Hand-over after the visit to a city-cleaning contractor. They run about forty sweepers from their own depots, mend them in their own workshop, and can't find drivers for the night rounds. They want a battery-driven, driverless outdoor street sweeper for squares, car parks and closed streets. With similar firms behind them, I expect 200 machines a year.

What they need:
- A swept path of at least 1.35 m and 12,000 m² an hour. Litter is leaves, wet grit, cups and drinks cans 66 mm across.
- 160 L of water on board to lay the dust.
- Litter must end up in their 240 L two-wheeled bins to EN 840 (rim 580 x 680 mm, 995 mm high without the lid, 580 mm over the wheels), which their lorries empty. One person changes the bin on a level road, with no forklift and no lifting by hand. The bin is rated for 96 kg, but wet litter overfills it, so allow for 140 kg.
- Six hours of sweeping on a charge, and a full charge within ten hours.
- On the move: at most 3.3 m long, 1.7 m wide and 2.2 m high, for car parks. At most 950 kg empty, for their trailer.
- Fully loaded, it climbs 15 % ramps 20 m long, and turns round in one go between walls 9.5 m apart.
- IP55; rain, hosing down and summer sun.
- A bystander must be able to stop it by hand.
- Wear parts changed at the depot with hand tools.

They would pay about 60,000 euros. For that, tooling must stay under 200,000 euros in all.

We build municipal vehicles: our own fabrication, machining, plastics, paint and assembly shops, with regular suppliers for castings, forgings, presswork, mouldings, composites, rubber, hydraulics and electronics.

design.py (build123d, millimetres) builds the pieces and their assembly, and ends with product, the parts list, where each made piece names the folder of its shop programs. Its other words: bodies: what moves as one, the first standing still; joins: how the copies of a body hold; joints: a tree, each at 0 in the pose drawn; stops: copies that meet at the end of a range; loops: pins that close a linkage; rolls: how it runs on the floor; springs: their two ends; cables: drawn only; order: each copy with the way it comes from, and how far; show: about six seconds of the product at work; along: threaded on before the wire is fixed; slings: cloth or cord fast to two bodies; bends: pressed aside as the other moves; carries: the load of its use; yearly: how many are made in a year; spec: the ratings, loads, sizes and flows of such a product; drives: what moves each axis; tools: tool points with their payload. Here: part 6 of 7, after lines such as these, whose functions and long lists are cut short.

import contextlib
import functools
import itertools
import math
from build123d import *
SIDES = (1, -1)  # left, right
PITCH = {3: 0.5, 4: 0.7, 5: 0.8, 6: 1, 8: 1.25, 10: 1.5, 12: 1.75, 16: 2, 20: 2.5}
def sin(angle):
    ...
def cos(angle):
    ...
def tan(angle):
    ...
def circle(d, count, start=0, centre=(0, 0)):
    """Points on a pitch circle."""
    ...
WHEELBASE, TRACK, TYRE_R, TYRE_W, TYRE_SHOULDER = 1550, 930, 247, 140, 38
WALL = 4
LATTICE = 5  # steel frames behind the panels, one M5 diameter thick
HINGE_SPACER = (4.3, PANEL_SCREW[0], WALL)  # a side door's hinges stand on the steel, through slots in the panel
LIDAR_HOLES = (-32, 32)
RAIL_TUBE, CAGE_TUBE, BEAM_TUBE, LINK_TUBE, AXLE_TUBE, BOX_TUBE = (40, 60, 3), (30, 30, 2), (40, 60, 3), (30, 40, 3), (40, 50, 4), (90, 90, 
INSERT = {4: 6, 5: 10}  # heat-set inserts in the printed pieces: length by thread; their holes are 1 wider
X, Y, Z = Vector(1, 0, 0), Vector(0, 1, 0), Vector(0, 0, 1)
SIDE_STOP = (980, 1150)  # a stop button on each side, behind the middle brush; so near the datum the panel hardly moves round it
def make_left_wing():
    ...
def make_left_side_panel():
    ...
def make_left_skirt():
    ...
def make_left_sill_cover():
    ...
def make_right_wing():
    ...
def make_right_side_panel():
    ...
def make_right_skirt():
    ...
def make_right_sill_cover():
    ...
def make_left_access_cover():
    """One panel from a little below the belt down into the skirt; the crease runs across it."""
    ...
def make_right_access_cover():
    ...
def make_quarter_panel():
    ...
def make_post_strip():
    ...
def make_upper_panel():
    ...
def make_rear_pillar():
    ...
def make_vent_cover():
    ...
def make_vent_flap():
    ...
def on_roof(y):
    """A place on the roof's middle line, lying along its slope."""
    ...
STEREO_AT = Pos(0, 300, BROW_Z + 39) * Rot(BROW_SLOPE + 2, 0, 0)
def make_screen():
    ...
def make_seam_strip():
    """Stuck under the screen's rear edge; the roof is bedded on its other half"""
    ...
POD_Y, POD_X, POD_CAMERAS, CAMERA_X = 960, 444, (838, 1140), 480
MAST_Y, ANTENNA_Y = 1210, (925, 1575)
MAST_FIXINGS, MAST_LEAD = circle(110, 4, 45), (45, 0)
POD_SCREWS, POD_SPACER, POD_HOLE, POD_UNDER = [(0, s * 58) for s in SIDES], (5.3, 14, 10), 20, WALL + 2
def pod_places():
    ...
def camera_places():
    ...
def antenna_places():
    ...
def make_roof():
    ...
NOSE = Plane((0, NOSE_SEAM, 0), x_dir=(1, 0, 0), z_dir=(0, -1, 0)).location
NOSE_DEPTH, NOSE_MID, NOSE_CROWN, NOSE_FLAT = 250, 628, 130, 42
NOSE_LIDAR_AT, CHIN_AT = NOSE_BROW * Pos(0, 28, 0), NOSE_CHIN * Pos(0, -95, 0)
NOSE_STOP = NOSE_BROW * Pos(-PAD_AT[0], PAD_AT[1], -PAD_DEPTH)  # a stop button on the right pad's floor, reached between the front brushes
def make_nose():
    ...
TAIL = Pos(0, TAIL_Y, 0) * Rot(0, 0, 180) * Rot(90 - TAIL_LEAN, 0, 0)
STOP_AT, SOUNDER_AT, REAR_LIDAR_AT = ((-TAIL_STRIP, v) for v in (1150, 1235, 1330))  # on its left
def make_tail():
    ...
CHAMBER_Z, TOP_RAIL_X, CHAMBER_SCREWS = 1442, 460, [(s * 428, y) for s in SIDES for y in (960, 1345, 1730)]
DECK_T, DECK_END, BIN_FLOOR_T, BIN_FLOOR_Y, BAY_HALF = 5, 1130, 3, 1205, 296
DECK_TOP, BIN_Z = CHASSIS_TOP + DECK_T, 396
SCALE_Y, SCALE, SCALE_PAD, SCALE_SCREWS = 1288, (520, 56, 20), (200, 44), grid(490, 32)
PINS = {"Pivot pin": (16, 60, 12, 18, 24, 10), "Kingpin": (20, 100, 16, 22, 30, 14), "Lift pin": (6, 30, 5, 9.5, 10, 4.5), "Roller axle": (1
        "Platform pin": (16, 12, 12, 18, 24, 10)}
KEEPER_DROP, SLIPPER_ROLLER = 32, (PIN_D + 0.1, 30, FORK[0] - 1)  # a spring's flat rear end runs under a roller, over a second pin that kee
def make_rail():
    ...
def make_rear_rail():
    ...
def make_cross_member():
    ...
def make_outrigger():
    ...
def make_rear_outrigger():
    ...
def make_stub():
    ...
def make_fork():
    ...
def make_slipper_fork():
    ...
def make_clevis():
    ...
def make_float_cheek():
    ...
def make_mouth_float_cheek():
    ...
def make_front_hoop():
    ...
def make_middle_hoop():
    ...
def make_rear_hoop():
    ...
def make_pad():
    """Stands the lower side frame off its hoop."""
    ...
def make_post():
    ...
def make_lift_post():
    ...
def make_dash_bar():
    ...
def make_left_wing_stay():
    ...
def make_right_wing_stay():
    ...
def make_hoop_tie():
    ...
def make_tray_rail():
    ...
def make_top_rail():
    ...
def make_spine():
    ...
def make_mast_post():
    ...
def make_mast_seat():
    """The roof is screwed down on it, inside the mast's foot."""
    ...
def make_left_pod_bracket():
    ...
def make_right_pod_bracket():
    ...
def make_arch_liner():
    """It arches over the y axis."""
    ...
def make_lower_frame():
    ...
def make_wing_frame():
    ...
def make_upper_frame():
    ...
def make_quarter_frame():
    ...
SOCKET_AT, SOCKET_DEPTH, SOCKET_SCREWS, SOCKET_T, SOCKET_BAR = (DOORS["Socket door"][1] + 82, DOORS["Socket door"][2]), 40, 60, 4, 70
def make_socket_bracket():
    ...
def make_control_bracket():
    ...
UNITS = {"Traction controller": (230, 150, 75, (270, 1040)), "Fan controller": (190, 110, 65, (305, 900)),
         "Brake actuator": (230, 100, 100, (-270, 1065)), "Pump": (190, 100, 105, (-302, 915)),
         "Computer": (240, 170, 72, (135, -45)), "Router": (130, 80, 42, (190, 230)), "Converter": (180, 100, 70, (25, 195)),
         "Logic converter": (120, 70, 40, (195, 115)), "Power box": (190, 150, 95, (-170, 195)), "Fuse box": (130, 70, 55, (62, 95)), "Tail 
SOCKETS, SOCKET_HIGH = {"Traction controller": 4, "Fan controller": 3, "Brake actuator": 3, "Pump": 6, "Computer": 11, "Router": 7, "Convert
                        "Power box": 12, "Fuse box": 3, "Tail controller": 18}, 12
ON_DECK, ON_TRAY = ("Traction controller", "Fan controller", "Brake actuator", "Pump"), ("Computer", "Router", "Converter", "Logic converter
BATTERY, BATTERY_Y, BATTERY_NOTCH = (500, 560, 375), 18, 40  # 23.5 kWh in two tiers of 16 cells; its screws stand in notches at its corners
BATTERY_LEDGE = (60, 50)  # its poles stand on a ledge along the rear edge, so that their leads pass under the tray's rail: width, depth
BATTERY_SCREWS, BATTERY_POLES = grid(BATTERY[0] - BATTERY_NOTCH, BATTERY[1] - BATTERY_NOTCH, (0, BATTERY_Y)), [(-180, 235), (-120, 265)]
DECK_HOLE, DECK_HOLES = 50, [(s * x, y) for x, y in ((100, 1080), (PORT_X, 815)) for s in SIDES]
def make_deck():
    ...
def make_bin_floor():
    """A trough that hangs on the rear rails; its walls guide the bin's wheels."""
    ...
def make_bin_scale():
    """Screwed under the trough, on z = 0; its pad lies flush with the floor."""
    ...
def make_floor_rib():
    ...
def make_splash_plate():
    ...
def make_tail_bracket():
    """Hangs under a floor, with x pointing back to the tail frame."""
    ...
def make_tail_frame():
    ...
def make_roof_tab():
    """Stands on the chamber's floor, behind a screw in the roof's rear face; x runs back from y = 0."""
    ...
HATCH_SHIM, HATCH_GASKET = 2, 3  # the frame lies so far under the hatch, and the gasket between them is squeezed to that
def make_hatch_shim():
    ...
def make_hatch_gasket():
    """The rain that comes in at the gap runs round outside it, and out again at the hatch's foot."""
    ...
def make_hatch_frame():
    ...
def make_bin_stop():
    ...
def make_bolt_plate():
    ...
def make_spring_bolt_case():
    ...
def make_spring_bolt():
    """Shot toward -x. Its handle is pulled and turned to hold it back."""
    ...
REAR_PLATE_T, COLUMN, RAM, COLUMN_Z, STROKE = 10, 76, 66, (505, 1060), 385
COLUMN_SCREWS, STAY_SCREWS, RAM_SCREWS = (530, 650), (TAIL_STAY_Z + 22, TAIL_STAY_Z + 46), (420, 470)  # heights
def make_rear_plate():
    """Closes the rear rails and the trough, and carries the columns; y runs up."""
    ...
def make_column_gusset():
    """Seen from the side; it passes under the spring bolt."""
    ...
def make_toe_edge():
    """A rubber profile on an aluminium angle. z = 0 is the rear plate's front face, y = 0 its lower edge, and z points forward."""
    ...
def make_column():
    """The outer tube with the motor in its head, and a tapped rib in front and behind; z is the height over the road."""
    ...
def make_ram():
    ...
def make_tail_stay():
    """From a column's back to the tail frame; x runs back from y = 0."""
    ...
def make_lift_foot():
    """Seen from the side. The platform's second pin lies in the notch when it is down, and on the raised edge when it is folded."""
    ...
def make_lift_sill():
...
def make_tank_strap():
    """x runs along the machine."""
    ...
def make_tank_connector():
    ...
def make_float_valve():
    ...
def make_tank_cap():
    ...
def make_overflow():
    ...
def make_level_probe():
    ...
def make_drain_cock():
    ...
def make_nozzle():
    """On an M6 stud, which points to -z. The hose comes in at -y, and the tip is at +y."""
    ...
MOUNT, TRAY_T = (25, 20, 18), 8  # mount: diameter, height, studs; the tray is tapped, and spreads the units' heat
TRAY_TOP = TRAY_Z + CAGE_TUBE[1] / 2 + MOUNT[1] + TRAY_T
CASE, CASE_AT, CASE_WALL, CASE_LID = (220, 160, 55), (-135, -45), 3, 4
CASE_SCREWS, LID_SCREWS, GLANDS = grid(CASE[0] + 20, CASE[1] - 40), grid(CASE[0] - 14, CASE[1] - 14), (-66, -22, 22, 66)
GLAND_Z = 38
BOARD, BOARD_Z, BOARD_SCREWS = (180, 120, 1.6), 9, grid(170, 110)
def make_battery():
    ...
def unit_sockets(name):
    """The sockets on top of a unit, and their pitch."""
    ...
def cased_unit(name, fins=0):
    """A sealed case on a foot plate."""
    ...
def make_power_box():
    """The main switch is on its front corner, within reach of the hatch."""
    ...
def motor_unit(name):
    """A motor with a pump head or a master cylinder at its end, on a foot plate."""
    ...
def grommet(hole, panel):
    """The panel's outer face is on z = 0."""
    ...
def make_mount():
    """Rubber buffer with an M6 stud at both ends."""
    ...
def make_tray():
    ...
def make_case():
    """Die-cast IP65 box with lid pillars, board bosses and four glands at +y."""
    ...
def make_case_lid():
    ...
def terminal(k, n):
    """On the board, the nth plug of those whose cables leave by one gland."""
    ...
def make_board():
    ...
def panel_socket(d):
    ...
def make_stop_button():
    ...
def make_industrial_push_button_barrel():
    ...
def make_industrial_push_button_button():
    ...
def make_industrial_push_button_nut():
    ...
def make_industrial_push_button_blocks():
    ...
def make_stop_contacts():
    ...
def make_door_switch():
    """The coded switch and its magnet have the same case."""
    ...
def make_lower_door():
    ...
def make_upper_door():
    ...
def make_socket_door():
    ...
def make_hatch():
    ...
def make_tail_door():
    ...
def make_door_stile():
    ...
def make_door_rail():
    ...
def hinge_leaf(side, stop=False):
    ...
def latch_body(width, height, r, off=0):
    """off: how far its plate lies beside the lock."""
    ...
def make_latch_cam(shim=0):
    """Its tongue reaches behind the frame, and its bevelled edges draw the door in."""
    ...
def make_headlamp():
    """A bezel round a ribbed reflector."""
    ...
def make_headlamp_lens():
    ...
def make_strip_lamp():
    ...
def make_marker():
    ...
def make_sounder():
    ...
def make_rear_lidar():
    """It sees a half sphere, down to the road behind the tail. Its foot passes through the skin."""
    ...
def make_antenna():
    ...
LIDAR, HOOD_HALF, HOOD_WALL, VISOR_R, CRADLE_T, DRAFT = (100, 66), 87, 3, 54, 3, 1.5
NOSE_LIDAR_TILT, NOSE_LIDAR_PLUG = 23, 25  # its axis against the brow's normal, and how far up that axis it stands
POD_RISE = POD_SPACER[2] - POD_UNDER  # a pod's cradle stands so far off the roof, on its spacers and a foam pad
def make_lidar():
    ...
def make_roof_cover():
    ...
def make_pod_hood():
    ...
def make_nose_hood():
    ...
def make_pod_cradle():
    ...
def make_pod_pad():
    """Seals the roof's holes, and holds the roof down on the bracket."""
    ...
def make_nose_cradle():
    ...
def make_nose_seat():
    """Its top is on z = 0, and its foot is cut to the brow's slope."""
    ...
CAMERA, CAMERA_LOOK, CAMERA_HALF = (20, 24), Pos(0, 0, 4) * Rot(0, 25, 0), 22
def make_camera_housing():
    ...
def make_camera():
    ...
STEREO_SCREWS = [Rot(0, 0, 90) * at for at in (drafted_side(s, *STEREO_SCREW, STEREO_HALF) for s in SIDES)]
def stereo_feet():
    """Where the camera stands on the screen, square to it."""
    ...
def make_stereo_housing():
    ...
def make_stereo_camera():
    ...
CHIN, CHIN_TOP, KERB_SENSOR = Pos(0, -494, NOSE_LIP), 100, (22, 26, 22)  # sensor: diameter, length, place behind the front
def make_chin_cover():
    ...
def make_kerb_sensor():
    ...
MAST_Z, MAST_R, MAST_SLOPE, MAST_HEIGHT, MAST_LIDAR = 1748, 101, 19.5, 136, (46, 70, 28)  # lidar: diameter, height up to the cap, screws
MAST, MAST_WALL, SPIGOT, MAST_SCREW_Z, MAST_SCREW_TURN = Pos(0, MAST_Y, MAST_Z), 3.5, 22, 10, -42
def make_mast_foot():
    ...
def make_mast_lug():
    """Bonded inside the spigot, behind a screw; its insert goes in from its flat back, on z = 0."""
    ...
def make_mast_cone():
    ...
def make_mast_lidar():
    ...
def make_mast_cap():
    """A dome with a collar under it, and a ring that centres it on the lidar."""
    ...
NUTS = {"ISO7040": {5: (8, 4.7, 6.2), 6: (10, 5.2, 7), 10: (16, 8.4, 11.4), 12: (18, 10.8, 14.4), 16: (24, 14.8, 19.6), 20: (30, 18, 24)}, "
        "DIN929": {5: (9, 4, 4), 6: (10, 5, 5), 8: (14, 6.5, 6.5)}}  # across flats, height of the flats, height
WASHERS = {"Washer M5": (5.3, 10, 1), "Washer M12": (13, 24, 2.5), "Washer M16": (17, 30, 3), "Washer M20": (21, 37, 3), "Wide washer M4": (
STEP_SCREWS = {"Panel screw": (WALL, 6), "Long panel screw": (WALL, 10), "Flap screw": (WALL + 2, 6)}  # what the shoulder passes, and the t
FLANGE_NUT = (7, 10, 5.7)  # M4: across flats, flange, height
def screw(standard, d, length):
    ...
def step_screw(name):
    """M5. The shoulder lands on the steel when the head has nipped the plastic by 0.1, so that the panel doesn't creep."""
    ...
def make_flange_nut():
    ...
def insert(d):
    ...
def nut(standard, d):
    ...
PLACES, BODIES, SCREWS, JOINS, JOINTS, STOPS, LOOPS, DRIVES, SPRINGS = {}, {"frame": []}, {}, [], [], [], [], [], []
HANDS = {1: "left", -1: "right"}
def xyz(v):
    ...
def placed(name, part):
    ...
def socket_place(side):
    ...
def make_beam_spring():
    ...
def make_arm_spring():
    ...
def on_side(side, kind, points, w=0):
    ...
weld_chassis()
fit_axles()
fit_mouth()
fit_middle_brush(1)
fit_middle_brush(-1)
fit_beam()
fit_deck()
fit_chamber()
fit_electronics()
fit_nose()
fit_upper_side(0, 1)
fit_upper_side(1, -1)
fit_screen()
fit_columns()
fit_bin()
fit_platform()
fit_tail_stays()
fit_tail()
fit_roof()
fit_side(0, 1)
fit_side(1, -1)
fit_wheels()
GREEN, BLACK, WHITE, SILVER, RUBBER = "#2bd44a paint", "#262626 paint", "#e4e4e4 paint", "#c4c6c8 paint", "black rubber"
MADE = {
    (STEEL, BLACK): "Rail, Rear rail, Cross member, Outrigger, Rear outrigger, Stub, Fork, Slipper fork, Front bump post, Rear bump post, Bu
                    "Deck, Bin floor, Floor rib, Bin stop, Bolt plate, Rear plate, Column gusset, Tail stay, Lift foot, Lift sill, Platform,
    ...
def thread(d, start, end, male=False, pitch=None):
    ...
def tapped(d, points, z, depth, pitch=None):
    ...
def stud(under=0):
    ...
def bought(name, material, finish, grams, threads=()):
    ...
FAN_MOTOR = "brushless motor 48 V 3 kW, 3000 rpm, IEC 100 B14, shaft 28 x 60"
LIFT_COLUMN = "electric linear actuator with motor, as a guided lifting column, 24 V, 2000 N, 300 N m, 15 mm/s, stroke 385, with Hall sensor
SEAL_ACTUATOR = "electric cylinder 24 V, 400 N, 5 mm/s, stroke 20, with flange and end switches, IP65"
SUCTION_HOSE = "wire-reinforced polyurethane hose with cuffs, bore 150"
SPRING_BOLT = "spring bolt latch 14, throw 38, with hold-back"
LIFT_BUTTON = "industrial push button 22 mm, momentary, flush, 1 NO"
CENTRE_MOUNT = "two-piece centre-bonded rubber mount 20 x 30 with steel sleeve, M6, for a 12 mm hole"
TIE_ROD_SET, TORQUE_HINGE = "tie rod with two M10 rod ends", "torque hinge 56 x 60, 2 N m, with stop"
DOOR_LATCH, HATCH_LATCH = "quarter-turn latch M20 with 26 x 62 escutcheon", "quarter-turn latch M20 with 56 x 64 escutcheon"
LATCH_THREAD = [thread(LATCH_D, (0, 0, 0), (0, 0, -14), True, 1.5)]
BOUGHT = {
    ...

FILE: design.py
    "Case lid": bought("die-cast enclosure IP65 220 x 160 x 59 with four multi-hole cable glands", "aluminium", "grey paint", 370),
    "Mount": bought("rubber buffer mount 25 x 20 M6, two studs 18 mm", "rubber", RUBBER, 31, [thread(6, (0, 0, z), (0, 0, z + way * MOUNT[2]), True) for z, way in ((0, -1), (MOUNT[1], 1))]),
    "Deck grommet": {**bought("rubber grommet for a 50 mm hole, 5 mm panel", "rubber", RUBBER, 5), "flexible": True},
    "Beam grommet": {**bought("rubber grommet for a 14 mm hole, 3 mm panel", "rubber", RUBBER, 1), "flexible": True},
    "Roof grommet": {**bought("rubber grommet for a 14 mm hole, 5 mm panel", "rubber", RUBBER, 1), "flexible": True},
    "Chamber grommet": {**bought("closed rubber grommet for a 14 mm hole, 3 mm panel", "rubber", RUBBER, 1), "flexible": True},
    "Tank connector": bought("spin-weld tank connector 20 for 13 mm hose", "HDPE", "black plastic", 10),
    "Float valve": bought("float valve for 13 mm hose, 10 bar, screwed into a spin-weld boss 50", "HDPE", "black plastic", 120),
    "Tank cap": bought("cleaning cap with gasket on a spin-weld neck 50", "HDPE", "black plastic", 45),
    "Overflow": bought("spin-weld tank connector 32 for 25 mm hose", "HDPE", "black plastic", 20),
    "Level probe": bought("level probe 490, 24 V 1 W, screwed into a spin-weld boss 20", "HDPE", "black plastic", 130),
    "Drain cock": bought("drain cock on a spin-weld boss 20", "HDPE", "black plastic", 40),
    "Charging socket": bought("charging socket 60 V 63 A, IP67", "PA6", "black plastic", 140),
    "Water inlet": bought("water inlet coupling with check valve", "PA6", "blue plastic", 110),
    "Fan motor": bought(FAN_MOTOR, "aluminium", "dark grey paint", 14000, tapped(8, FAN_SCREWS, 0, -18)),
    "Fan motor shaft": bought(FAN_MOTOR, "steel", "steel", 500, tapped(10, [(0, 0)], FAN_REACH + FAN_SHAFT[1], -22)),
    "Impeller": bought("radial impeller 400, backward curved, clockwise seen from the inlet, bore 28 with keyway, balanced to G6.3", "aluminium", "aluminium", 3200),
    "Fan washer": bought("shaft end washer 10.5 x 40 x 5", "steel", "zinc steel", 45),
    "Filter mount": bought(CENTRE_MOUNT, "rubber", RUBBER, 10),
    "Filter mount cap": bought(CENTRE_MOUNT, "rubber", RUBBER, 12, tapped(6, [(0, 0)], 0, FILTER_MOUNT[2])),
    "Thumb screw": bought("knurled thumb screw M6 x 16, with collar, head 24 x 15, and nylon locking patch", "stainless steel", "stainless steel", 30, [thread(6, (0, 0, 0), (0, 0, -THUMB_SCREW[0]), True)]),
    "Suction sensor": bought("vacuum transmitter 0 to 5 kPa, 24 V 0.5 W, port M12, IP65", "stainless steel", "stainless steel", 90, stud()),
    "Bellows": {**bought("rectangular bellows 530 x 620 x 33 of coated fabric, with flanges", "rubber", RUBBER, 350), "flexible": True},
    "Seam strip": {**bought("self-adhesive EPDM flashing strip 40 x 2", "rubber", RUBBER, 100), "flexible": True},
    "Seal cylinder": bought(SEAL_ACTUATOR, "aluminium", "black anodised aluminium", 420),
    "Seal rod": bought(SEAL_ACTUATOR, "stainless steel", "chrome", 90, tapped(8, [(0, 0)], 0, 18)),
    "Column": bought(LIFT_COLUMN, "aluminium", "aluminium", 6000, [thread(d, (0, way * COLUMN / 2, z), (0, way * (COLUMN / 2 - 12), z)) for d, way, heights in ((10, -1, COLUMN_SCREWS), (8, 1, STAY_SCREWS)) for z in heights]),
    "Ram": bought(LIFT_COLUMN, "aluminium", "aluminium", 3000),
    "Filter": bought("pleated polyester panel filter 232 x 390 x 125, 4.75 m2, with sealing flange", "PET", "white plastic", 2400),
    "Shaker": bought("vibration motor 24 V 50 W", "aluminium", "dark grey paint", 1700),
    "Hose": {**bought(SUCTION_HOSE, "TPU", "dark grey plastic", 2000), "flexible": True},
    "Hose cuff": bought(SUCTION_HOSE, "TPU", "dark grey plastic", 70),
    "Hose clamp": {**bought("worm-drive hose clamp 150-170", "stainless steel", "stainless steel", 60), "flexible": True},
    "Bin": bought("wheeled bin EN 840, 240 L, without lid", "HDPE", "dark green plastic", 11500),
    "Bin scale": bought("weigh bar 520 x 56 with a pad 200 x 44, 300 kg, 24 V 0.5 W, IP67", "aluminium", "aluminium", 1300, tapped(5, SCALE_SCREWS, 0, -12)),
    "Toe edge": bought("pressure-sensitive safety edge 630 x 25 on an aluminium angle, 8.2 kohm, IP65", "aluminium", "yellow rubber", 450),
    "Lift button": bought(LIFT_BUTTON, "PA66", "black plastic", 12, [thread(22, (0, 0, -1), (0, 0, -14), True, 1.5)]),
    "Lift button nut": bought(LIFT_BUTTON, "PA66", "grey plastic", 3, [thread(22, (0, 0, -2), (0, 0, -7), False, 1.5)]),
    "Lift button cap": bought(LIFT_BUTTON, "PC", "green plastic", 2.5),
    "Lift button contacts": bought(LIFT_BUTTON, "PA66", "grey plastic", 19),
    "Spring bolt case": bought(SPRING_BOLT, "steel", "zinc steel", 180),
    "Spring bolt": bought(SPRING_BOLT, "steel", "zinc steel", 160),
    "Headlamp": bought("LED headlamp 108, 24 V 12 W", "aluminium", "chrome", 260, stud()),
    "Headlamp lens": bought("LED headlamp 108, 24 V 12 W", "PC", "clear", 40),
    "Indicator": bought("LED strip lamp 250, amber, 24 V 3 W", "PC", "#f26a10 plastic", 70, stud()),
    "Tail lamp": bought("LED strip lamp 250, red, 24 V 3 W", "PC", "#c0201a plastic", 70, stud()),
    "Signal lamp": bought("LED stop and turn lamp 42, red and amber, 24 V 3 W", "PC", "#f26a10 plastic", 25, stud()),
    "Sounder": bought("reversing sounder 44, 24 V 3 W, 90 dB, IP67", "PA6", "black plastic", 45, stud()),
    "Rear lidar": bought("hemispherical lidar 60 x 62, 24 V 8 W, Ethernet, IP67", "aluminium", "#1c1c1c plastic", 240, stud(WALL + 1)),
    "Door switch": bought("coded magnetic safety switch 44 x 22, two channels, IP67", "PA6", "yellow plastic", 25),
    "Door magnet": bought("coded magnet 44 x 22 for a safety switch", "PA6", "yellow plastic", 20),
    "Marker": bought("LED side marker 42, amber, 24 V 1 W", "PC", "#f26a10 plastic", 20, stud()),
    "Antenna": bought("satellite navigation antenna 146, IP67", "ASA", "#e4e4e4 plastic", 330, stud()),
    "Lidar": bought("lidar 100 x 66, 16 lines, 24 V 9 W, Ethernet", "aluminium", "#1c1c1c plastic", 760, tapped(5, [(0, y) for y in LIDAR_HOLES], 0, 12)),
    "Mast lidar": bought("lidar 46 x 95, 360 degrees, 24 V 6 W, Ethernet", "aluminium", "#1c1c1c plastic", 220, tapped(4, [(s * MAST_LIDAR[2] / 2, 0) for s in SIDES], 0, 10)),
    "Camera": bought("fisheye camera 20 x 26, 12 V 1 W, IP67", "aluminium", "#1c1c1c plastic", 20),
    "Stereo camera": bought("stereo camera, base 72, 12 V 3 W", "aluminium", "#1c1c1c plastic", 190,
                            [thread(4, *[(at * Pos(0, 0, -HOOD_WALL - z)).position for z in (0, 12)]) for at in STEREO_SCREWS]
                            + [thread(5, at.position, (at * Pos(0, 0, 9)).position) for at in stereo_feet()]),
    "Kerb sensor": bought("ultrasonic sensor 22, 24 V 1 W", "ABS", "black plastic", 18),
    "Stop button": bought("emergency stop button 22 mm, two channels", "PA6", "red plastic", 30),
    "Stop contacts": bought("emergency stop button 22 mm, two channels", "PA6", "black plastic", 45),
    "Hinge leaf": bought(TORQUE_HINGE, "zinc", BLACK, 38),
    "Fixed hinge leaf": bought(TORQUE_HINGE, "zinc", BLACK, 42),
    "Hinge spacer": bought("spacer sleeve 4.3 x 7 x 4", "steel", "zinc steel", 1),
    "Pod spacer": bought("spacer sleeve 5.3 x 14 x 10", "steel", "zinc steel", 10),
    "Door latch": bought(DOOR_LATCH, "zinc", BLACK, 34, LATCH_THREAD),
    "Door latch cam": bought(DOOR_LATCH, "steel", BLACK, 38),
    "Lower latch": bought(DOOR_LATCH + ", painted", "zinc", GREEN, 34, LATCH_THREAD),
    "Lower latch cam": bought(DOOR_LATCH + ", painted", "steel", GREEN, 38),
    "Hatch latch": bought(HATCH_LATCH, "zinc", BLACK, 52, LATCH_THREAD),
    "Hatch latch cam": bought(HATCH_LATCH, "steel", BLACK, 38),
    "End washer": bought("shaft end washer 8.4 x 30 x 4", "steel", "zinc steel", 20),
    "Flange nut": bought("flange nut M4 with nylon insert", "steel", "zinc steel", 2, tapped(4, [(0, 0)], 0, FLANGE_NUT[2])),
    **{name: bought(f"large washer ISO7093 {name.split()[-1]}", "steel", "zinc steel", round(size[1] ** 2 * size[2] / 185, 1)) if "Wide" in name else {"bought": f"ISO7089 {name.split()[-1]}"} for name, size in WASHERS.items()},
    **{name: bought(f"shoulder screw {d} x {length}, M{m}, ISO 7379, 12.9", "steel", "blackened steel", round(d * d * length / 115), [thread(m, (0, 0, -2.2 * PITCH[m]), (0, 0, -long), True)])
       for name, (d, length, m, long, *_) in PINS.items()},
    **{name: bought(f"fairing step screw M5 x {length}, shoulder 7 x {grip}, head 14", "steel", "blackened steel", 5, [thread(5, (0, 0, -grip), (0, 0, -grip - length), True)]) for name, (grip, length) in STEP_SCREWS.items()},
    **{f"Weld nut M{d}": bought(f"weld nut DIN 929 M{d}", "mild steel", BLACK, round(across ** 2 * high / 200, 1), tapped(d, [(0, 0)], 0, high)) for d, (across, _, high) in NUTS["DIN929"].items()},
    "Thin nut M12": {"bought": "ISO4035 M12"},
    "Thin nut M20": {"bought": "ISO4035 M20x1.5"},
    **{f"Insert M{d}": {"bought": f"INSERT M{d}x{length}"} for d, length in INSERT.items()},
    **{f"Lock nut M{d}": {"bought": f"ISO7040 M{d}"} for d in NUTS["ISO7040"]},
    **{name: {"bought": f"{standard} M{d}x{length}", **({"finish": "blackened steel"} if standard == "ISO7380" else {})} for name, (standard, d, length) in SCREWS.items()},
}
PIECES = {name: {"folder": name.lower().replace(" ", "_"), "material": material, "finish": finish} for (material, finish), names in MADE.items() for name in names.split(", ")} | BOUGHT
PIECES["Front hub"]["threads"] = tapped(12, WHEEL_BOLTS, HUB_FACE, -HUB_FLANGE[1], WHEEL_PITCH)

if __name__ == "__main__":
    assembly = Compound(children=[
        *placed("Rail", make_rail()),  # Rail
        *placed("Cross member", make_cross_member()),  # Cross member
        *placed("Outrigger", make_outrigger()),  # Outrigger
        *placed("Stub", make_stub()),  # Stub
        *placed("Rear rail", make_rear_rail()),  # Rear rail
        *placed("Rear outrigger", make_rear_outrigger()),  # Rear outrigger
        *placed("Fork", make_fork()),  # Fork
        *placed("Slipper fork", make_slipper_fork()),  # Slipper fork
        *placed("Front bump post", make_front_bump_post()),  # Front bump post
        *placed("Buffer pad", make_buffer_pad()),  # Buffer pad
        *placed("Rear bump post", make_rear_bump_post()),  # Rear bump post
        *placed("Splash plate", make_splash_plate()),  # Splash plate
        *placed("Clevis", make_clevis()),  # Clevis
        *placed("Weld nut M6", nut("DIN929", 6)),  # Weld nut M6
        *placed("Deck", make_deck()),  # Deck

        *placed("Weld nut M8", nut("DIN929", 8)),  # Weld nut M8
        *placed("Bin floor", make_bin_floor()),  # Bin floor
        *placed("Floor rib", make_floor_rib()),  # Floor rib
        *placed("Bolt plate", make_bolt_plate()),  # Bolt plate
        *placed("Bin stop", make_bin_stop()),  # Bin stop
        *placed("Rear plate", make_rear_plate()),  # Rear plate
        *placed("Column gusset", make_column_gusset()),  # Column gusset
        *placed("Post", make_post()),  # Post
        *placed("Lift post", make_lift_post()),  # Lift post
        *placed("Dash bar", make_dash_bar()),  # Dash bar
        *placed("Front hoop", make_front_hoop()),  # Front hoop
        *placed("Middle hoop", make_middle_hoop()),  # Middle hoop
        *placed("Rear hoop", make_rear_hoop()),  # Rear hoop
        *placed("Hoop tie", make_hoop_tie()),  # Hoop tie
        *placed("Tray rail", make_tray_rail()),  # Tray rail
        *placed("Top rail", make_top_rail()),  # Top rail
        *placed("Spine", make_spine()),  # Spine
        *placed("Mast post", make_mast_post()),  # Mast post
        *placed("Mast seat", make_mast_seat()),  # Mast seat
        *placed("Left pod bracket", make_left_pod_bracket()),  # Left pod bracket
        *placed("Right pod bracket", make_right_pod_bracket()),  # Right pod bracket
        *placed("Left wing stay", make_left_wing_stay()),  # Left wing stay
        *placed("Upper frame", make_upper_frame()),  # Upper frame
        *placed("Quarter frame", make_quarter_frame()),  # Quarter frame
        *placed("Pad", make_pad()),  # Pad
        *placed("Socket bracket", make_socket_bracket()),  # Socket bracket
        *placed("Control bracket", make_control_bracket()),  # Control bracket
        *placed("Lower frame", make_lower_frame()),  # Lower frame
        *placed("Wing frame", make_wing_frame()),  # Wing frame
        *placed("Arch liner", make_arch_liner()),  # Arch liner
        *placed("Right wing stay", make_right_wing_stay()),  # Right wing stay
        *placed("Buffer", make_buffer()),  # Buffer
        *placed("Axle beam", make_axle_beam()),  # Axle beam
        *placed("Kingpin block", make_kingpin_block()),  # Kingpin block
        *placed("Spring riser", make_spring_riser()),  # Spring riser
        *placed("Spring seat", make_spring_seat()),  # Spring seat
        *placed("Rack plate", make_rack_plate()),  # Rack plate
        *placed("Kingpin bush", flanged_bush(*KING_BUSH)),  # Kingpin bush
        *placed("Steering gear", make_steering_gear()),  # Steering gear
        *placed("Rack", make_rack()),  # Rack
        *placed("Cap screw M8x20", screw("ISO4762", 8, 20)),  # Cap screw M8x20
        *placed("Knuckle web", make_knuckle_web()),  # Knuckle web
        *placed("Stub axle", make_stub_axle()),  # Stub axle
        *placed("Upper cheek", make_upper_cheek()),  # Upper cheek
        *placed("Steering arm", make_steering_arm()),  # Steering arm
        *placed("Kingpin", shoulder_screw("Kingpin")),  # Kingpin
        *placed("Washer M16", ring(*WASHERS["Washer M16"])),  # Washer M16
        *placed("Lock nut M16", nut("ISO7040", 16)),  # Lock nut M16
        *placed("Front hub", make_front_hub()),  # Front hub
        *placed("Outer ring", make_outer_ring()),  # Outer ring
        *placed("Inner ring", make_inner_ring()),  # Inner ring
        *placed("Bearing spacer", make_bearing_spacer()),  # Bearing spacer
        *placed("Washer M20", ring(*WASHERS["Washer M20"])),  # Washer M20
        *placed("Lock nut M20", nut("ISO7040", 20)),  # Lock nut M20
        *placed("Tie rod", make_tie_rod()),  # Tie rod
        *placed("Tie rod ball", make_tie_rod_ball()),  # Tie rod ball
        *placed("Bolt M10x50", screw("ISO4017", 10, 50)),  # Bolt M10x50
        *placed("Lock nut M10", nut("ISO7040", 10)),  # Lock nut M10
        *placed("Leaf spring", make_leaf_spring()),  # Leaf spring
        *placed("Spring clamp", make_spring_clamp()),  # Spring clamp
        *placed("Bolt M10x45", screw("ISO4017", 10, 45)),  # Bolt M10x45
        *placed("Pivot pin", shoulder_screw("Pivot pin")),  # Pivot pin
        *placed("Washer M12", ring(*WASHERS["Washer M12"])),  # Washer M12
        *placed("Lock nut M12", nut("ISO7040", 12)),  # Lock nut M12
        *placed("Slipper roller", ring(*SLIPPER_ROLLER)),  # Slipper roller
        *placed("Transaxle", make_transaxle()),  # Transaxle
        *placed("Traction motor", make_traction_motor()),  # Traction motor
        *placed("Half shaft", make_half_shaft()),  # Half shaft
        *placed("Mouth hood", make_mouth_hood()),  # Mouth hood
        *placed("Mouth front", make_mouth_front()),  # Mouth front
        *placed("Mouth back", make_mouth_back()),  # Mouth back
        *placed("Roller lug", make_roller_lug()),  # Roller lug
        *placed("Mouth arm", make_mouth_arm()),  # Mouth arm
        *placed("Pivot sleeve", make_pivot_sleeve()),  # Pivot sleeve
        *placed("Pivot bush", flanged_bush(*PIVOT_BUSH)),  # Pivot bush
        *placed("Hose stub", make_hose_stub()),  # Hose stub
        *placed("Mouth float cheek", make_mouth_float_cheek()),  # Mouth float cheek
        *placed("Flap", make_flap()),  # Flap
        *placed("Flap strip", make_flap_strip()),  # Flap strip
        *placed("Button screw M5x20", screw("ISO7380", 5, 20)),  # Button screw M5x20
        *placed("Lock nut M5", nut("ISO7040", 5)),  # Lock nut M5
        *placed("Roller", make_roller()),  # Roller
        *placed("Roller axle", shoulder_screw("Roller axle")),  # Roller axle
        *placed("Actuator housing", make_actuator_housing()),  # Actuator housing
        *placed("Actuator motor", make_actuator_motor()),  # Actuator motor
        *placed("Actuator rod", make_actuator_rod()),  # Actuator rod
        *placed("Short actuator housing", make_actuator_housing(SHORT_RET)),  # Short actuator housing
        *placed("Short actuator motor", make_actuator_motor()),  # Short actuator motor
        *placed("Short actuator rod", make_actuator_rod(SHORT_RET)),  # Short actuator rod
        *placed("Lift button", make_industrial_push_button_barrel()),  # Lift button
        *placed("Lift button cap", make_industrial_push_button_button()),  # Lift button cap
        *placed("Lift button nut", make_industrial_push_button_nut()),  # Lift button nut
        *placed("Lift button contacts", make_industrial_push_button_blocks()),  # Lift button contacts
        *placed("Lift pin", shoulder_screw("Lift pin")),  # Lift pin
        *placed("Washer M5", ring(*WASHERS["Washer M5"])),  # Washer M5
        *placed("Brush box", make_brush_box()),  # Brush box
        *placed("Box foot", make_box_foot()),  # Box foot
        *placed("Box lid", make_box_lid()),  # Box lid
        *placed("Middle arm", make_middle_arm()),  # Middle arm
        *placed("Float cheek", make_float_cheek()),  # Float cheek
        *placed("Brush motor", make_brush_motor()),  # Brush motor
        *placed("Brush motor shaft", make_brush_motor_shaft()),  # Brush motor shaft
        *placed("Guard disc", make_guard_disc()),  # Guard disc
        *placed("Hub", make_hub()),  # Hub
        *placed("Drive disc", make_drive_disc()),  # Drive disc
        *placed("End washer", ring(*END_WASHER)),  # End washer
        *placed("Brush", make_brush()),  # Brush
        *placed("Wide washer M6", ring(*WASHERS["Wide washer M6"])),  # Wide washer M6
        *placed("Cap screw M6x25", screw("ISO4762", 6, 25)),  # Cap screw M6x25
        *placed("Arm spring", make_arm_spring()),  # Arm spring
        *placed("Nozzle", make_nozzle()),  # Nozzle
        *placed("Beam", make_beam()),  # Beam
        *placed("Left beam arm", make_left_beam_arm()),  # Left beam arm
        *placed("Right beam arm", make_right_beam_arm()),  # Right beam arm
        *placed("Beam grommet", grommet(BEAM_HOLE, BEAM_TUBE[2])),  # Beam grommet
        *placed("Beam spring", make_beam_spring()),  # Beam spring
        *placed("Mount", make_mount()),  # Mount
        *placed("Lock nut M6", nut("ISO7040", 6)),  # Lock nut M6
        *placed("Battery", make_battery()),  # Battery
        *placed("Cap screw M8x16", screw("ISO4762", 8, 16)),  # Cap screw M8x16
        *placed("Traction controller", cased_unit("Traction controller", 12)),  # Traction controller
        *placed("Cap screw M5x10", screw("ISO4762", 5, 10)),  # Cap screw M5x10
        *placed("Fan controller", cased_unit("Fan controller", 10)),  # Fan controller
        *placed("Brake actuator", motor_unit("Brake actuator")),  # Brake actuator
        *placed("Pump", motor_unit("Pump")),  # Pump
        *placed("Deck grommet", grommet(DECK_HOLE, DECK_T)),  # Deck grommet
        *placed("Tank", make_tank()),  # Tank
        *placed("Float valve", make_float_valve()),  # Float valve
        *placed("Tank cap", make_tank_cap()),  # Tank cap
        *placed("Overflow", make_overflow()),  # Overflow
        *placed("Level probe", make_level_probe()),  # Level probe
        *placed("Tank connector", make_tank_connector()),  # Tank connector
        *placed("Drain cock", make_drain_cock()),  # Drain cock
        *placed("Tank strap", make_tank_strap()),  # Tank strap
        *placed("Cap screw M5x8", screw("ISO4762", 5, 8)),  # Cap screw M5x8
        *placed("Charging socket", panel_socket(44)),  # Charging socket
        *placed("Button screw M4x10", screw("ISO7380", 4, 10)),  # Button screw M4x10
        *placed("Water inlet", panel_socket(34)),  # Water inlet
        *placed("Chamber floor", make_chamber_floor()),  # Chamber floor
        *placed("Chamber hood", make_chamber_hood()),  # Chamber hood
        *placed("Chamber end", make_chamber_end()),  # Chamber end
        *placed("Chute", make_chute()),  # Chute
        *placed("Chute side", make_chute_side()),  # Chute side
        *placed("Chute lip", make_chute_lip()),  # Chute lip
        *placed("Chamber rib", make_chamber_rib()),  # Chamber rib
        *placed("Tail bracket", make_tail_bracket()),  # Tail bracket
        *placed("Roof tab", make_roof_tab()),  # Roof tab
        *placed("Fan neck", make_fan_neck()),  # Fan neck
        *placed("Fan pillar", make_fan_pillar()),  # Fan pillar
        *placed("Scroll top", make_scroll_top()),  # Scroll top
        *placed("Scroll", make_scroll()),  # Scroll
        *placed("Scroll bottom", make_scroll_bottom()),  # Scroll bottom
        *placed("Duct hanger", make_duct_hanger()),  # Duct hanger
        *placed("Duct top", make_duct_top()),  # Duct top
        *placed("Inner duct wall", make_inner_duct_wall()),  # Inner duct wall
        *placed("Outer duct wall", make_outer_duct_wall()),  # Outer duct wall
        *placed("Duct vane", make_duct_vane()),  # Duct vane
        *placed("Duct floor", make_duct_floor()),  # Duct floor
        *placed("Chamber grommet", grommet(BEAM_HOLE, FLOOR_T)),  # Chamber grommet
        *placed("Fan motor", make_fan_motor()),  # Fan motor
        *placed("Fan motor shaft", make_fan_motor_shaft()),  # Fan motor shaft
        *placed("Fan plate", make_fan_plate()),  # Fan plate
        *placed("Impeller", make_impeller()),  # Impeller
        *placed("Fan washer", ring(*FAN_WASHER)),  # Fan washer
        *placed("Cap screw M10x25", screw("ISO4762", 10, 25)),  # Cap screw M10x25
        *placed("Cap screw M6x16", screw("ISO4762", 6, 16)),  # Cap screw M6x16
        *placed("Filter frame", make_filter_frame()),  # Filter frame
        *placed("Filter gasket", make_filter_gasket()),  # Filter gasket
        *placed("Filter mount", make_filter_mount()),  # Filter mount
        *placed("Filter mount cap", make_filter_mount_cap()),  # Filter mount cap
        *placed("Cap screw M6x35", screw("ISO4762", 6, 35)),  # Cap screw M6x35
        *placed("Shaker", make_shaker()),  # Shaker
        *placed("Button screw M6x10", screw("ISO7380", 6, 10)),  # Button screw M6x10
        *placed("Button screw M5x12", screw("ISO7380", 5, 12)),  # Button screw M5x12
        *placed("Filter", make_filter()),  # Filter
        *placed("Leaf screen", make_leaf_screen()),  # Leaf screen
        *placed("Thumb screw", make_thumb_screw()),  # Thumb screw
        *placed("Suction sensor", make_suction_sensor()),  # Suction sensor
        *placed("Tail controller", cased_unit("Tail controller")),  # Tail controller
        *placed("Cap screw M5x16", screw("ISO4762", 5, 16)),  # Cap screw M5x16
        *placed("Seal cylinder", make_seal_cylinder()),  # Seal cylinder
        *placed("Seal rod", make_seal_rod()),  # Seal rod
        *placed("Bellows", make_bellows()),  # Bellows
        *placed("Seal frame", make_seal_frame()),  # Seal frame
        *placed("Bin gasket", make_bin_gasket()),  # Bin gasket
        *placed("Hose cuff", make_hose_cuff()),  # Hose cuff
        *placed("Hose", make_hose()),  # Hose
        *placed("Hose clamp", make_hose_clamp()),  # Hose clamp
        *placed("Tray", make_tray()),  # Tray
        *placed("Computer", cased_unit("Computer", 14)),  # Computer
        *placed("Router", cased_unit("Router")),  # Router
        *placed("Converter", cased_unit("Converter", 10)),  # Converter
        *placed("Logic converter", cased_unit("Logic converter", 6)),  # Logic converter
        *placed("Fuse box", cased_unit("Fuse box")),  # Fuse box
        *placed("Power box", make_power_box()),  # Power box
        *placed("Case", make_case()),  # Case
        *placed("Sweeping controller", make_board()),  # Sweeping controller
        *placed("Cap screw M3x6", screw("ISO4762", 3, 6)),  # Cap screw M3x6
        *placed("Case lid", make_case_lid()),  # Case lid
        *placed("Button screw M4x12", screw("ISO7380", 4, 12)),  # Button screw M4x12
        *placed("Nose", make_nose()),  # Nose
        *placed("Nose block", make_nose_block()),  # Nose block
        *placed("Left nose flange", make_left_nose_flange()),  # Left nose flange
        *placed("Insert M5", insert(5)),  # Insert M5
        *placed("Right nose flange", make_right_nose_flange()),  # Right nose flange
        *placed("Headlamp", make_headlamp()),  # Headlamp
        *placed("Thin nut M12", nut("ISO4035", 12)),  # Thin nut M12
        *placed("Headlamp lens", make_headlamp_lens()),  # Headlamp lens
        *placed("Nose seat", make_nose_seat()),  # Nose seat
        *placed("Nose cradle", make_nose_cradle()),  # Nose cradle
        *placed("Weld nut M5", nut("DIN929", 5)),  # Weld nut M5
        *placed("Lidar", make_lidar()),  # Lidar
        *placed("Nose hood", make_nose_hood()),  # Nose hood
        *placed("Chin cover", make_chin_cover()),  # Chin cover
        *placed("Kerb sensor", make_kerb_sensor()),  # Kerb sensor
        *placed("Post strip", make_post_strip()),  # Post strip
        *placed("Quarter panel", make_quarter_panel()),  # Quarter panel
        *placed("Upper panel", make_upper_panel()),  # Upper panel
        *placed("Rear pillar", make_rear_pillar()),  # Rear pillar
        *placed("Panel screw", step_screw("Panel screw")),  # Panel screw
        *placed("Screen", make_screen()),  # Screen
        *placed("Hatch shim", make_hatch_shim()),  # Hatch shim
        *placed("Hatch frame", make_hatch_frame()),  # Hatch frame
        *placed("Hatch gasket", make_hatch_gasket()),  # Hatch gasket
        *placed("Seam strip", make_seam_strip()),  # Seam strip
        *placed("Dash block", make_dash_block()),  # Dash block
        *placed("Brow block", make_brow_block()),  # Brow block
        *placed("Indicator", make_strip_lamp()),  # Indicator
        *placed("Stereo camera", make_stereo_camera()),  # Stereo camera
        *placed("Stereo housing", make_stereo_housing()),  # Stereo housing
        *placed("Hatch", make_hatch()),  # Hatch
        *placed("Hinge leaf", hinge_leaf(1, stop=True)),  # Hinge leaf
        *placed("Fixed hinge leaf", hinge_leaf(-1)),  # Fixed hinge leaf
        *placed("Flange nut", make_flange_nut()),  # Flange nut
        *placed("Hatch latch", latch_body(44, 60, 3, 9)),  # Hatch latch
        *placed("Thin nut M20", nut("ISO4035", 20)),  # Thin nut M20
        *placed("Button screw M4x16", screw("ISO7380", 4, 16)),  # Button screw M4x16
        *placed("Hatch latch cam", make_latch_cam(HATCH_SHIM)),  # Hatch latch cam
        *placed("Column", make_column()),  # Column
        *placed("Ram", make_ram()),  # Ram
        *placed("Bolt M10x20", screw("ISO4017", 10, 20)),  # Bolt M10x20
        *placed("Tail stay", make_tail_stay()),  # Tail stay
        *placed("Toe edge", make_toe_edge()),  # Toe edge
        *placed("Bin scale", make_bin_scale()),  # Bin scale
        *placed("Bin", make_bin()),  # Bin
        *placed("Spring bolt case", make_spring_bolt_case()),  # Spring bolt case
        *placed("Spring bolt", make_spring_bolt()),  # Spring bolt
        *placed("Cap screw M6x10", screw("ISO4762", 6, 10)),  # Cap screw M6x10
        *placed("Lift sill", make_lift_sill()),  # Lift sill
        *placed("Lift foot", make_lift_foot()),  # Lift foot
        *placed("Bolt M10x80", screw("ISO4017", 10, 80)),  # Bolt M10x80
        *placed("Platform", make_platform()),  # Platform
        *placed("Platform toe", make_platform_toe()),  # Platform toe
        *placed("Platform heel", make_platform_heel()),  # Platform heel
        *placed("Platform cheek", make_platform_cheek()),  # Platform cheek
        *placed("Roll stop", make_roll_stop()),  # Roll stop
        *placed("Roll stop pin", make_roll_stop_pin()),  # Roll stop pin
        *placed("Roll stop cheek", make_roll_stop_cheek()),  # Roll stop cheek
        *placed("Platform pin", shoulder_screw("Platform pin")),  # Platform pin
        *placed("Tail", make_tail()),  # Tail
        *placed("Tail frame", make_tail_frame()),  # Tail frame
        *placed("Tail lamp", make_strip_lamp()),  # Tail lamp
        *placed("Signal lamp", make_marker()),  # Signal lamp
        *placed("Sounder", make_sounder()),  # Sounder
        *placed("Rear lidar", make_rear_lidar()),  # Rear lidar
        *placed("Stop button", make_stop_button()),  # Stop button
        *placed("Stop contacts", make_stop_contacts()),  # Stop contacts
        *placed("Door switch", make_door_switch()),  # Door switch
        *placed("Tail door", make_tail_door()),  # Tail door
        *placed("Door stile", make_door_stile()),  # Door stile
        *placed("Door rail", make_door_rail()),  # Door rail
        *placed("Door latch", latch_body(26, 62, 12)),  # Door latch
        *placed("Door latch cam", make_latch_cam()),  # Door latch cam
        *placed("Door magnet", make_door_switch()),  # Door magnet
        *placed("Button screw M4x20", screw("ISO7380", 4, 20)),  # Button screw M4x20
        *placed("Long panel screw", step_screw("Long panel screw")),  # Long panel screw
        *placed("Roof grommet", grommet(BEAM_HOLE, LATTICE)),  # Roof grommet
        *placed("Roof", make_roof()),  # Roof
        *placed("Camera housing", make_camera_housing()),  # Camera housing
        *placed("Insert M4", insert(4)),  # Insert M4
        *placed("Camera", make_camera()),  # Camera
        *placed("Antenna", make_antenna()),  # Antenna
        *placed("Roof cover", make_roof_cover()),  # Roof cover
        *placed("Mast foot", make_mast_foot()),  # Mast foot
        *placed("Mast lug", make_mast_lug()),  # Mast lug
        *placed("Mast cone", make_mast_cone()),  # Mast cone
        *placed("Mast lidar", make_mast_lidar()),  # Mast lidar
        *placed("Mast cap", make_mast_cap()),  # Mast cap
        *placed("Wide washer M4", ring(*WASHERS["Wide washer M4"])),  # Wide washer M4
        *placed("Pod spacer", ring(*POD_SPACER)),  # Pod spacer
        *placed("Pod cradle", make_pod_cradle()),  # Pod cradle
        *placed("Pod pad", make_pod_pad()),  # Pod pad
        *placed("Pod hood", make_pod_hood()),  # Pod hood
        *placed("Vent cover", make_vent_cover()),  # Vent cover
        *placed("Vent flap", make_vent_flap()),  # Vent flap
        *placed("Flap screw", step_screw("Flap screw")),  # Flap screw
        *placed("Left wing", make_left_wing()),  # Left wing
        *placed("Marker", make_marker()),  # Marker
        *placed("Left skirt", make_left_skirt()),  # Left skirt
        *placed("Left sill cover", make_left_sill_cover()),  # Left sill cover
        *placed("Left side panel", make_left_side_panel()),  # Left side panel
        *placed("Left access cover", make_left_access_cover()),  # Left access cover
        *placed("Right access cover", make_right_access_cover()),  # Right access cover
        *placed("Hinge spacer", ring(*HINGE_SPACER)),  # Hinge spacer
        *placed("Upper door", make_upper_door()),  # Upper door
        *placed("Socket door", make_socket_door()),  # Socket door
        *placed("Lower door", make_lower_door()),  # Lower door
        *placed("Lower latch", latch_body(26, 62, 12)),  # Lower latch
        *placed("Lower latch cam", make_latch_cam()),  # Lower latch cam
        *placed("Right wing", make_right_wing()),  # Right wing
        *placed("Right skirt", make_right_skirt()),  # Right skirt
        *placed("Right sill cover", make_right_sill_cover()),  # Right sill cover
        *placed("Right side panel", make_right_side_panel()),  # Right side panel
        *placed("Rim", make_rim()),  # Rim
        *placed("Tyre", make_tyre()),  # Tyre
        *placed("Wheel bolt", make_wheel_bolt()),  # Wheel bolt
    ])

CABLES = []
LANE_X, SIDE_X, TRAY_LANE, TANK_LANE, ROOF_LANE, FLOOR_LANE = 310, 385, 1020, 1045, 1500, 400  # beside the tray and beside the bin; heights over tray, tank and chamber, and under the floor

BRUSH_LOOP = [(BEAM_CABLE_X[0], 0, 32), (444, -36, 24), (448, -34, -42), (496, -38, -42), (496, -54, 8), (490, -48, 45)]  # the right front motor's lead hangs in a loop before the beam


def cable(d, *route, finish=RUBBER):
    """route: corners, which are rounded to 3.5 d; a name is the body that the corners after it lie on."""
    body, corners = "frame", []
    for item in route:
        if isinstance(item, str):
            body = item
        else:
            corners.append((body, Vector(item)))
    legs = [b - a for (_, a), (_, b) in itertools.pairwise(corners)]
    through = [[*corners[0], legs[0]]]
    for (body, at), before, after in zip(corners[1:], legs, legs[1:]):
        cut = min(3.5 * d * tan(max(before.get_angle(after), 30) / 2), *[leg.length * (0.95 if leg is legs[0] or leg is legs[-1] else 0.49) for leg in (before, after)])
        through += [[body, at - before.normalized() * cut, before], [body, at + after.normalized() * cut, after]]
    through.append([*corners[-1], legs[-1]])
    CABLES.append({"d": d, "finish": finish, "through": [[body, xyz(at), xyz(way.normalized())] for body, at, way in through]})


def plug(name, k, z):
    """The mouth of a unit's socket, and the corner above it at height z."""
    at = Vector(*UNITS[name][3], (DECK_TOP if name in ON_DECK else TRAY_TOP if name in ON_TRAY else CHAMBER_TOP) + SOCKET_HIGH) + unit_sockets(name)[0][k]
    return [at, Vector(at.X, at.Y, z)]


def gland(k, n, z=TRAY_LANE):
    """From the sweeping controller's terminals, as the nth cable through one of the glands, up to height z."""
    dx, dz = circle(11, 5, 90)[n] if (k, n) != (3, 0) else (0, 4.5)  # the supply is the thickest
    x, y, high = CASE_AT[0] + GLANDS[k] + dx, CASE_AT[1] + CASE[1] / 2, TRAY_TOP + GLAND_Z + dz
    start = Vector(*CASE_AT, TRAY_TOP + BOARD_Z + BOARD[2] + 2) + terminal(k, n)
    inside = [(start.X, start.Y, high), (x, y - 8, high)] if n else [(x, start.Y, high)]
    return [start, *inside, (x, y + 48 + dz, high), (x, y + 48 + dz, z)]


def into(place, *depths):
    """Points on a place's own z axis."""
    return [(place * Pos(0, 0, z)).position for z in depths]


def lane(start, x, *corners):
    """From the last point of start across to x, and on: each corner changes one or more coordinates."""
    points = [Vector(p) for p in start]
    points += [Vector(x, points[-1].Y, points[-1].Z)] * (abs(x - points[-1].X) > 1)
    for corner in corners:
        last = points[-1]
        points.append(Vector(corner.get("x", last.X), corner.get("y", last.Y), corner.get("z", last.Z)))
    return points


def down_to(start, x, end):
    """Back over the tank to a unit on the deck."""
    return [*lane(start, x, {"y": end[1].Y - 40}), *end[::-1]]


def along_arm(s, start, offset):
    """Down beside the battery to the beam's pivot, with a bow there, and forward inside its arm."""
    return [*lane(start, s * (LANE_X + offset), {"z": 560}, {"x": s * (270 + offset), "y": -145}, {"z": FLOOR_LANE - 10}), "beam", (s * (243 + offset), -215, 372), (s * (254 + offset), -420, 345 + offset)]


def on_beam(*points):
    return [(BEAM * Pos(point)).position for point in points]

def actuator_end(k):
    return into((PLACES["Actuator housing"] + PLACES["Short actuator housing"])[k] * Pos(-0.9 * ACTUATOR_OFF, 0, 0), -24, -6)


def lay_power():
    for k, (x, y) in enumerate(BATTERY_POLES):
        pole, end = Vector(x, BATTERY_Y + y, DECK_TOP + BATTERY[2] - BATTERY_LEDGE[1] + 11), plug("Power box", k, TRAY_LANE + 25 + 14 * k)
        cable(12, *lane([pole - X * 14], -LANE_X - 25 - 14 * k, {"y": 160 - 20 * k}, {"z": end[1].Z}), *end[::-1], finish=("red rubber", RUBBER)[k])
    cable(19, *down_to(plug("Power box", 2, TANK_LANE + 40), SIDE_X, plug("Traction controller", 3, 760)), finish="orange rubber")
    cable(16, *down_to(plug("Power box", 3, TANK_LANE + 20), SIDE_X - 20, plug("Fan controller", 2, 740)), finish="orange rubber")
    cable(7, *down_to(plug("Power box", 4, TANK_LANE), -SIDE_X, plug("Brake actuator", 0, 740)))
    inlet = into(socket_place(1), -SOCKET_DEPTH - 90, -SOCKET_DEPTH - 30)
    cable(16, *lane(plug("Power box", 5, TANK_LANE + 46), SIDE_X + 18, {"y": inlet[0].Y}), *inlet, finish="orange rubber")
    cable(7, *lane(plug("Power box", 6, TRAY_LANE + 10), -LANE_X - 12, {"z": 560}, {"x": -272}, {"z": FLOOR_LANE}, {"x": 0}, {"z": RACK_Z + 96}))
    stop = into(TAIL * Pos(*STOP_AT), -110, -WALL - LATTICE - 48)
    # The four stop buttons are in series. Two cables leave by one plug: to the left side and on to the tail, and to the nose and on to the right side
    left, right = (into(on_side(s, "upper", [SIDE_STOP])[0], -78, -WALL - LATTICE - 48) for s in SIDES)
    nose = into(NOSE * NOSE_STOP, -90, -WALL - 48)
    cable(5, *lane(plug("Power box", 7, TANK_LANE - 12), SIDE_X + 36, {"y": left[0].Y}), *left)
    cable(5, *lane(left[::-1], SIDE_X + 36, {"y": 1060, "z": TANK_LANE - 12}, {"y": 1740}), *stop)
    cable(5, *to_nose([at - X * 6 for at in plug("Power box", 7, TANK_LANE + 30)], -LANE_X - 68, nose))
    cable(5, *lane(nose[::-1], -LANE_X - 80, {"y": -300, "z": 790}, {"y": 150}, {"x": -SIDE_X - 36, "z": TANK_LANE + 30}, {"y": right[0].Y}), *right)
    cable(11, *plug("Power box", 9, TRAY_LANE + 35), *plug("Converter", 0, TRAY_LANE + 35)[::-1])
    cable(6, *plug("Power box", 10, TRAY_LANE + 22), *plug("Logic converter", 0, TRAY_LANE + 22)[::-1])
    cable(16, *plug("Converter", 1, TRAY_LANE + 5), *plug("Fuse box", 2, TRAY_LANE + 5)[::-1])
    cable(11, *gland(3, 0), *plug("Fuse box", 0, TRAY_LANE)[::-1])
    cable(6, *plug("Logic converter", 1, TRAY_LANE), *plug("Computer", 0, TRAY_LANE)[::-1])
    cable(5, *plug("Logic converter", 2, TRAY_LANE - 20), *plug("Router", 0, TRAY_LANE - 20)[::-1])
    cable(5, *plug("Computer", 10, TRAY_LANE - 10), *plug("Router", 5, TRAY_LANE - 10)[::-1])
    cable(5, *plug("Computer", 1, TRAY_LANE + 8), *plug("Power box", 8, TRAY_LANE + 8)[::-1])
    cable(5, *gland(3, 2, TRAY_LANE - 10), *plug("Computer", 2, TRAY_LANE - 10)[::-1])
    hole = DECK_HOLES[0]
    for k, d in enumerate((21, 6)):
        cable(d, *lane(plug("Traction controller", 1 - k, 690 - 45 * k), hole[0] + 18 * k - 5, {"y": hole[1], "z": 570}, {"z": FLOOR_LANE - 45}, {"x": -40 - 50 * k, "y": 1230}, {"y": WHEELBASE + MOTOR_AT[0] - 76, "z": TYRE_R + MOTOR_AT[1] + 25}),
              finish=("orange rubber", RUBBER)[k])
    cable(17, *plug("Fan controller", 0, 640), (275, 825, 760), (275, 825, FAN_Z - 168), (FAN_AT[0] + 72, FAN_AT[1], FAN_Z - 168), finish="orange rubber")
    cable(5, *plug("Fan controller", 1, 640), *plug("Traction controller", 2, 640)[::-1])
    hole = DECK_HOLES[1]
    for k, s in enumerate(SIDES):
        cable(6, *lane(plug("Brake actuator", k + 1, 650 + 10 * k), hole[0] + 8 * s, {"y": hole[1], "z": 570}, {"z": FLOOR_LANE - 25}, {"x": s * 200, "y": 1180}, {"y": WHEELBASE - 60, "z": 340}, {"z": TYRE_R + 12}, {"x": s * (DRUM_X - 5)}))


def lay_tools():
    top = BEAM_Z + BEAM_TUBE[1] / 2
    for k, s in enumerate(SIDES):
        x, (out, back), r = s * FRONT_BRUSH[0], (s * at for at in BEAM_CABLE_X), MOTOR_D / 2
        lead = [(out, 0, top + 45), (x - r, 0, top + 45)] if s > 0 else [*[(-at, y, top + z) for at, y, z in BRUSH_LOOP], (x + r * cos(35), -r * sin(35), top + 45)]
        cable(6, *along_arm(s, gland(0, k, TRAY_LANE + 7 * k), 0), *on_beam((back, 70, BEAM_Z), (back, 0, BEAM_Z), (out, 0, BEAM_Z), *lead))
        x, y, z = MIDDLE_BRUSH
        cable(6, *lane(gland(0, k + 2, TRAY_LANE - 7 - 7 * k), s * (LANE_X + 22), {"z": 560}, {"x": s * 470, "y": 280}, {"y": 400}, {"x": s * 505, "y": y + 115}, {"z": z + 140}), f"{HANDS[s]} arm", (s * (x + r * sin(24)), y + r * cos(24), z + 140))
        cable(5, *lane(gland(1, k, TRAY_LANE + 14 + 7 * k), s * (LANE_X + 32), {"z": 690}, {"x": s * x, "y": 280}, {"y": 560}), f"{HANDS[s]} arm actuator", *actuator_end(k + 1))
    cable(5, *lane(gland(1, 2, TRAY_LANE + 28), LANE_X + 10, {"z": 680}, {"y": -285}), "beam actuator", *actuator_end(3))
    cable(5, *lane(gland(1, 3, TRAY_LANE + 35), LANE_X + 42, {"y": 235}, {"z": 540}, {"x": 272}, {"z": FLOOR_LANE + 8}, {"y": 270}, {"x": 240, "y": 370}, {"y": 640}, {"x": 155, "y": 800, "z": FLOOR_LANE}, {"z": 470}), "mouth actuator", *actuator_end(0))
    cable(5, *down_to(gland(1, 4, TANK_LANE + 10), -SIDE_X + 14, plug("Pump", 1, 720)))
    cable(5, *lane(gland(2, 4, TANK_LANE + 20), 200, {"y": 420}, {"z": CHAMBER_Z - 32}, {"x": SHAKER_LEAD[0], "y": SHAKER_LEAD[1] - 90}, {"y": SHAKER_LEAD[1]}, {"z": FILTER_Z + FILTER_FRAME_T + 32}, {"x": SHAKER_AT[0], "y": 1100}, {"y": SHAKER_AT[1] - 30}))


def up_to_roof(start, x, *corners):
    return lane(start, x, {"y": 420}, {"z": 1330}, {"y": 520, "z": ROOF_LANE - 40}, {"y": 700, "z": ROOF_LANE}, *corners)


def over_chamber(start, x, end):
    return [*lane(start, x, {"y": 420}, {"z": 1435}, {"y": CHAMBER_Y[0] - 15, "z": CHAMBER_TOP + CHAMBER[1] + 9}, {"y": end[0].Y}), *end]


def to_nose(start, x, end):
    return [*lane(start, x, {"z": 790}, {"y": -300}), *end]


def lay_sensors():
    for k, s in enumerate(SIDES):
        end = into(pod_places()[k], -40, CRADLE_T + POD_RISE)
        cable(6, *up_to_roof(plug("Router", k + 1, TANK_LANE + 55 + 7 * k), s * (SIDE_X - 14), {"y": POD_Y - 30}), *end)
        for n, seat in enumerate(camera_places()[2 * k:2 * k + 2]):
            end = into(seat * CAMERA_LOOK, -50, 29 - CAMERA[1])
            cable(4, *up_to_roof(plug("Computer", 3 + 2 * k + n, 1080 + 5 * (2 * k + n)), s * (SIDE_X - 6 + 6 * n), {"y": POD_CAMERAS[n] - 30}), *end)
    cable(6, *over_chamber(plug("Router", 3, TANK_LANE + 70), MAST_LEAD[0], [*into(on_roof(MAST_Y) * Pos(*MAST_LEAD), -40, 30), *into(MAST, MAST_HEIGHT - 40, MAST_HEIGHT)]))
    for k, antenna in enumerate(antenna_places()):
        end, x = into(antenna, -31, -14), (-36, 60)[k]
        cable(4, *over_chamber(plug("Computer", 7 + k, 1102 + 5 * k), x, [end[0] + X * x, *end]))
    cable(5, *lane(plug("Computer", 9, 1075), 0, {"y": 280}, {"z": 1300}), *into(STEREO_AT, -30, 6))
    cable(6, *to_nose(plug("Router", 4, TRAY_LANE + 42), LANE_X + 52, into(NOSE * NOSE_LIDAR_AT, -80, NOSE_LIDAR_PLUG)))
    kerb = CHIN * Pos(0, KERB_SENSOR[2], 0)
    cable(4, *to_nose(gland(3, 3, TRAY_LANE + 42), -LANE_X - 52, [*into(NOSE * CHIN_AT, -80, 8), *into(kerb, KERB_SENSOR[1])]))


def tail_socket(n):
    return plug("Tail controller", n, ROOF_LANE + 52 - n)


def to_tail(start, x, n):
    """Up the cage and over the chamber's floor, to one of the tail controller's front sockets."""
    end = tail_socket(n)
    return [*up_to_roof(start, x, {"y": 1440}, {"y": 1510, "z": end[1].Z + 32}), end[1] + Z * 32, end[0]]


def lay_lamps():
    """On each side the headlamp and the marker are looped on from the indicator, and the tail lamp from the signal lamp."""
    stud_of = lambda name, k: into(PLACES[name][k], -14, -54)
    for k, s in enumerate(SIDES):
        indicator, marker, signal, rear = (stud_of(name, k) for name in ("Indicator", "Marker", "Signal lamp", "Tail lamp"))
        cable(5, *to_tail([*indicator, (s * 340, 340, 1120 + 8 * k), (s * 300, 380, 1180 + 8 * k)], SIDE_X - 32 + 8 * k, 12 + k))
        cable(4, *indicator, (s * 440, marker[1].Y, 800), *marker[::-1])
        cable(4, *marker, (s * 420, -140, 640), (s * 340, -330, NOSE_MID), *stud_of("Headlamp", k)[::-1])
        cable(4, *into(PLACES["Signal lamp"][k], -14, -28), *into(PLACES["Tail lamp"][k], -28, -14))


def down_the_tail(start, side, n, *end):
    """Behind the chamber's floor, and down beside the bin's way."""
    return [*lane(start, 282 + 3 * n, {"y": 1868}, {"x": side * 306, "y": 1885}, {"y": 1900 - 5 * n, "z": CHAMBER_Z + 25}, {"z": end[0].Z + 25}), *end]


def down_the_hoop(n, *corners):
    """From the tail controller round the chamber's floor, and down behind the rear hoop's left leg."""
    return lane(tail_socket(n), tail_socket(n)[0].X, {"x": 365 + 3 * n, "y": 1835 + 6 * (n % 3)}, {"z": CHAMBER_Z + 50}, {"x": 405, "z": CHAMBER_Z - 10}, *corners)
